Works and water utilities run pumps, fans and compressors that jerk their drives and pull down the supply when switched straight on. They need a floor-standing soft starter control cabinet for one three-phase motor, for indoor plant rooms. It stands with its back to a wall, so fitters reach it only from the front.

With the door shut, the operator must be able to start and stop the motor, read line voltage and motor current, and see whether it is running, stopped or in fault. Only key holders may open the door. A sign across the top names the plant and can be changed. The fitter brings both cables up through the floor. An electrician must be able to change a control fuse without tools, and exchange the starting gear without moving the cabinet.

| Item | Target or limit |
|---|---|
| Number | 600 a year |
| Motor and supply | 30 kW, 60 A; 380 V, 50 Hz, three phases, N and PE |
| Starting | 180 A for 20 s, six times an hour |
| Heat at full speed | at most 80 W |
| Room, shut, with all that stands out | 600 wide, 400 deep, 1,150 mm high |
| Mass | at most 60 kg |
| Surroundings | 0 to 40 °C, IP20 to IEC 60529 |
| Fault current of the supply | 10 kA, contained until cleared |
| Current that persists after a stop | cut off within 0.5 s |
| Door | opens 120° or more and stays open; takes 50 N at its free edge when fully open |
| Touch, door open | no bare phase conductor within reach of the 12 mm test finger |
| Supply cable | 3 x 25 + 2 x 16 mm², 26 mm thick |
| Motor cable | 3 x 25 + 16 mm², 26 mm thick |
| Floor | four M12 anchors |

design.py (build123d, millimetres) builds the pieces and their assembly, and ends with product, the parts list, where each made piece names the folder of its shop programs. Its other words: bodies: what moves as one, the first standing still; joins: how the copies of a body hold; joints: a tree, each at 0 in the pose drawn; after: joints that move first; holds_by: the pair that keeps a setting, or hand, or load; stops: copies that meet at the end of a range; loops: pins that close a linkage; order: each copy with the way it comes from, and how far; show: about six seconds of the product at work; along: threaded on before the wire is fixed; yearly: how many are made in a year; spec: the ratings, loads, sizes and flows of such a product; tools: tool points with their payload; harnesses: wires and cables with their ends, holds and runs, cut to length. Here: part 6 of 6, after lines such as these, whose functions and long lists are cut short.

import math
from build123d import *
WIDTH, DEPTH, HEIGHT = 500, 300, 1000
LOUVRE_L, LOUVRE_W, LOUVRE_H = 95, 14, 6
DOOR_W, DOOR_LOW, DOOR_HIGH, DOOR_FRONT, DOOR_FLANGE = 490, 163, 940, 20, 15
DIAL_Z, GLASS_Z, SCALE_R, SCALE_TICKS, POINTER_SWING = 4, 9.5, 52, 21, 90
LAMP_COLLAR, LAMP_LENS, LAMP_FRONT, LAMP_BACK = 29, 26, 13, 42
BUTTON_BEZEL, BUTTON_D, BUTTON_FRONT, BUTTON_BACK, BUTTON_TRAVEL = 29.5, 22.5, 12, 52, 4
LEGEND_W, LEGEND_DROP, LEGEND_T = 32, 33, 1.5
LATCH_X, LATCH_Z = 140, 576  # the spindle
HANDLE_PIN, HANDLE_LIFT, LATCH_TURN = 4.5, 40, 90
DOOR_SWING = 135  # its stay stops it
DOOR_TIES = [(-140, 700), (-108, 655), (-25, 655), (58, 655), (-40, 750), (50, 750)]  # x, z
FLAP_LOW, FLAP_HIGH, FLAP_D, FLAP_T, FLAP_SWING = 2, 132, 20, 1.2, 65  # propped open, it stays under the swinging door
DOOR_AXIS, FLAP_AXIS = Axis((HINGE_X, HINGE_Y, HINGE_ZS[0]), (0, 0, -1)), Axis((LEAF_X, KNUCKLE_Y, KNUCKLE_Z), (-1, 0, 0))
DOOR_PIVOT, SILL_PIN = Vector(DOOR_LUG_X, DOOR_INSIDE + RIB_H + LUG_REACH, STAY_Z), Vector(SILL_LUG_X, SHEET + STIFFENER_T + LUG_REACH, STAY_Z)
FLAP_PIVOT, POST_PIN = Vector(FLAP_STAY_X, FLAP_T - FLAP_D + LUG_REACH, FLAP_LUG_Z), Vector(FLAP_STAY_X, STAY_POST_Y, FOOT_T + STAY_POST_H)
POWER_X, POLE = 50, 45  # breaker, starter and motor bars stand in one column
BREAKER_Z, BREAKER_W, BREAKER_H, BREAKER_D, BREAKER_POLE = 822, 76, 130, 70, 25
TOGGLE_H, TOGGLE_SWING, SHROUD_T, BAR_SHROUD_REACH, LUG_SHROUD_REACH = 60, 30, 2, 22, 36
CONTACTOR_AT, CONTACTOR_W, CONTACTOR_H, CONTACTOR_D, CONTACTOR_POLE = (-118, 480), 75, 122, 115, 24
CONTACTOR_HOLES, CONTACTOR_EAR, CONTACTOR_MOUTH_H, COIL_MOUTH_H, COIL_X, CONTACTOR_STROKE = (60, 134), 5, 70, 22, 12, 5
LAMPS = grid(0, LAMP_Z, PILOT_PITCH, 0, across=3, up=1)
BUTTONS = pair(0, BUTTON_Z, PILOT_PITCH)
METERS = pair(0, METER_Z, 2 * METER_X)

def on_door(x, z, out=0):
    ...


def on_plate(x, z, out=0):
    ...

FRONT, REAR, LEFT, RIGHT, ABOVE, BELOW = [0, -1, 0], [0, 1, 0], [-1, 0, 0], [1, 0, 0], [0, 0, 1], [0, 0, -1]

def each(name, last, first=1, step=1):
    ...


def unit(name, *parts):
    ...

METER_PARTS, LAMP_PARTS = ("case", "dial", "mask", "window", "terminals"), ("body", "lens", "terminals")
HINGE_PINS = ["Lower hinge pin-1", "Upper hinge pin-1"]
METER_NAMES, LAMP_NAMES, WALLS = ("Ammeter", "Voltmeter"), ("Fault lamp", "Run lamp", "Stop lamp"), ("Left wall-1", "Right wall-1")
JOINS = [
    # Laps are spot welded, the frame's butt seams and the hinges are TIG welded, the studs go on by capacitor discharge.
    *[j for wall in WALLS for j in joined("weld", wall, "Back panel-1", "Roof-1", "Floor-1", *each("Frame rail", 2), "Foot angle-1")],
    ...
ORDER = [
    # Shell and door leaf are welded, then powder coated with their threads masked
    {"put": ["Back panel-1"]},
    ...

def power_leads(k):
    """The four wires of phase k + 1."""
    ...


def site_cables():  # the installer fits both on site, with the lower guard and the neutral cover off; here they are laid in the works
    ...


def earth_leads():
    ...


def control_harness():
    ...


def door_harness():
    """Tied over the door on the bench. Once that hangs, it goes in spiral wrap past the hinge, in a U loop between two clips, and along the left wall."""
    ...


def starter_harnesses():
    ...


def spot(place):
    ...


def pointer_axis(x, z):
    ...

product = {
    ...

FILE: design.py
    "bodies": {
        "cabinet": ["Back panel-1"],
        "door": ["Door-1", *each("Door rib", 2), *HINGE_PINS, "Door gasket-1", "Earth stud-3", "Earth seat nut-3", "Earth nut-3", *each("Door tie mount", len(DOOR_TIES)),
                 "Earth tie mount-2", "Latch housing-1", "Latch clamp-1", *each("Latch screw", 2), *unit("Ammeter", *METER_PARTS), *unit("Voltmeter", *METER_PARTS),
                 *each("Meter clamp", 4), *each("Meter screw", 4), *each("Legend holder", 5), *each("Legend label", 5), *each("Ring nut", 2),
                 *[copy for name in LAMP_NAMES for copy in unit(name, *LAMP_PARTS, "nut")], *unit("Start", "barrel", "contact block"), *unit("Stop", "barrel", "contact block"),
                 *each("Meter cover", 2), "Door brace-1", "Stay lug-2", *each("Lug stud", 4, 3), *each("Lug nut", 4, 3), "Stay screw-2",
                 "Clip stud-2", "Harness clip-2", "Clip nut-2"],
        "door stay": ["Door stay-1"],
        "cam": ["Latch spindle-1", "Latch cam-1", "Cam washer-1", "Cam screw-1"],
        "handle": ["Latch handle-1"],
        "flap": ["Flap-1", *each("Flap leaf", 2), *each("Flap pin", 2), *each("Leaf stud", 4), *each("Leaf nut", 4),
                 "Stay lug-3", *each("Lug stud", 6, 5), *each("Lug nut", 6, 5), "Stay screw-3"],
        "flap stay": ["Flap stay-1"],
        "start button": ["Start button-1"],
        "stop button": ["Stop button-1"],
        "ammeter pointer": ["Ammeter pointer-1"],
        "voltmeter pointer": ["Voltmeter pointer-1"],
        "toggle": ["Breaker toggle-1"],
        "armature": ["Contactor armature-1"],
    },
    "joins": JOINS,

    "joints": [
        {"name": "door", "type": "hinge", "on": "cabinet", "moves": "door", "at": spot(DOOR_AXIS), "axis": BELOW, "range": [0, DOOR_SWING],
         "after": {"handle": HANDLE_LIFT, "latch": LATCH_TURN}, "holds_by": ["Friction washer-2", "Door stay-1"]},
        {"name": "latch", "type": "hinge", "on": "door", "moves": "cam", "at": spot(on_door(LATCH_X, LATCH_Z)), "axis": FRONT, "range": [0, LATCH_TURN],
         "after": {"handle": HANDLE_LIFT}, "holds_by": ["Latch handle-1", "Latch housing-1"]},  # the folded handle lies in its pocket
        {"name": "handle", "type": "hinge", "on": "cam", "moves": "handle", "at": spot(on_door(LATCH_X, LATCH_Z, HANDLE_PIN)), "axis": LEFT, "range": [0, HANDLE_LIFT],
         "holds_by": ["Latch handle-1", "Latch housing-1"]},  # by the key cylinder's catch
        # The flap falls shut by its weight; fully open, its stay's notch holds it and not the hand
        {"name": "flap", "type": "hinge", "on": "cabinet", "moves": "flap", "at": spot(FLAP_AXIS), "axis": LEFT, "range": [0, FLAP_SWING], "holds_by": "hand"},
        # Neither stay turns all round: each follows its pin, by 154 and 48 degrees
        {"name": "door stay", "type": "hinge", "on": "door", "moves": "door stay", "at": list(DOOR_PIVOT), "axis": ABOVE},
        {"name": "flap stay", "type": "hinge", "on": "flap", "moves": "flap stay", "at": list(FLAP_PIVOT), "axis": RIGHT},
        *[{"name": name, "type": "slide", "on": "door", "moves": f"{name} button", "at": spot(on_door(*p, LEGEND_T + BUTTON_FRONT)), "axis": REAR, "range": [0, BUTTON_TRAVEL]}
          for name, p in zip(("start", "stop"), BUTTONS)],
        *[{"name": name, "type": "hinge", "on": "door", "moves": f"{name} pointer", "at": pointer_axis(*p), "axis": REAR, "range": [0, POINTER_SWING], "holds_by": "load"}
          for name, p in zip(("ammeter", "voltmeter"), METERS)],
        {"name": "breaker", "type": "hinge", "on": "cabinet", "moves": "toggle", "at": spot(on_plate(POWER_X, BREAKER_Z, TOGGLE_H)), "axis": LEFT, "range": [0, TOGGLE_SWING],
         "holds_by": ["Breaker toggle-1", "Breaker case-1"]},
        {"name": "bypass", "type": "slide", "on": "cabinet", "moves": "armature", "at": spot(on_plate(*CONTACTOR_AT, CONTACTOR_D)), "axis": REAR, "range": [0, CONTACTOR_STROKE]},
    ],
    "loops": [{"between": [name, "cabinet"], "type": "slot", "at": list(pin), "axis": axis, "along": list((pin - pivot).normalized())}
              for name, pivot, pin, axis in (("door stay", DOOR_PIVOT, SILL_PIN, ABOVE), ("flap stay", FLAP_PIVOT, POST_PIN, RIGHT))],
    "stops": [
        {"joint": "door", "at": DOOR_SWING, "between": ["Door stay-1", "Friction screw-1"]},
        {"joint": "latch", "at": 0, "between": ["Latch spindle-1", "Latch housing-1"]},
        {"joint": "latch", "at": LATCH_TURN, "between": ["Latch spindle-1", "Latch housing-1"]},
        {"joint": "flap", "at": 0, "between": ["Flap-1", "Left wall-1"]},
        {"joint": "flap", "at": FLAP_SWING, "between": ["Flap stay-1", "Stay screw-1"]},
    ],
    "harnesses": [*[wire for k in range(3) for wire in power_leads(k)], *site_cables(), *earth_leads(), control_harness(), door_harness(), *starter_harnesses()],
    "order": ORDER,
    "show": [
        {"move": {"handle": HANDLE_LIFT}, "seconds": 0.3},
        {"move": {"latch": LATCH_TURN}, "seconds": 0.4},
        {"move": {"door": DOOR_SWING}, "seconds": 1.3},
        {"move": {"flap": FLAP_SWING}, "seconds": 0.5},
        {"move": {"breaker": TOGGLE_SWING, "voltmeter": 76}, "seconds": 0.8},
        {"move": {"door": 0}, "seconds": 1.1},
        {"move": {"latch": 0, "flap": 0}, "seconds": 0.5},
        {"move": {"handle": 0}, "seconds": 0.2},
        {"move": {"start": BUTTON_TRAVEL}, "seconds": 0.2},
        {"move": {"start": 0, "ammeter": 85}, "seconds": 0.5},
        {"move": {"bypass": CONTACTOR_STROKE, "ammeter": 48}, "seconds": 0.4},
        {"move": {"stop": BUTTON_TRAVEL}, "seconds": 0.2},
        {"move": {"stop": 0, "bypass": 0, "ammeter": 0}, "seconds": 0.4},
    ],
    "spec": {
        "size": [WIDTH + 2 * LOUVRE_H, DEPTH + DOOR_FRONT + LEGEND_T + LAMP_FRONT, HEIGHT],
        "grams": 47500,
        # 10 kA is what the breaker clears safely: the thyristors have no fuses of their own and may then need changing.
        # 60 W are lost with the bypass closed, and some 600 W for the seconds of a start
        "volts": 380, "amps": 60, "hz": 50, "ka": 10, "watts_lost": 60, "cooling": "AN", "ip": "IP20",
        "swap": {"pull": FRONT, "grip": "Fuse carrier-1", "release": "latch", "live": False, "tools": False},  # a control fuse, behind the door
        "mates": [["Control rail-1", "DIN rail"], ["Fuse holder-1", "DIN foot"], ["Supply terminal-1", "DIN foot"], ["Fuse-1", "fuse 10x38"],
                  ["Door-1", "22 mm hole", spot(on_door(*LAMPS[1])), FRONT], ["Run lamp body-1", "22 mm device"],
                  ["Gland plate-1", "gland hole M40"], ["Cable gland-1", "gland M40"], ["Thyristor base-2", "module 34"], ["Heat sink-1", "sink 34"],
                  ["Cable stud-2", "stud M8"], ["Motor lug-2", "lug M8"]],
    },
}
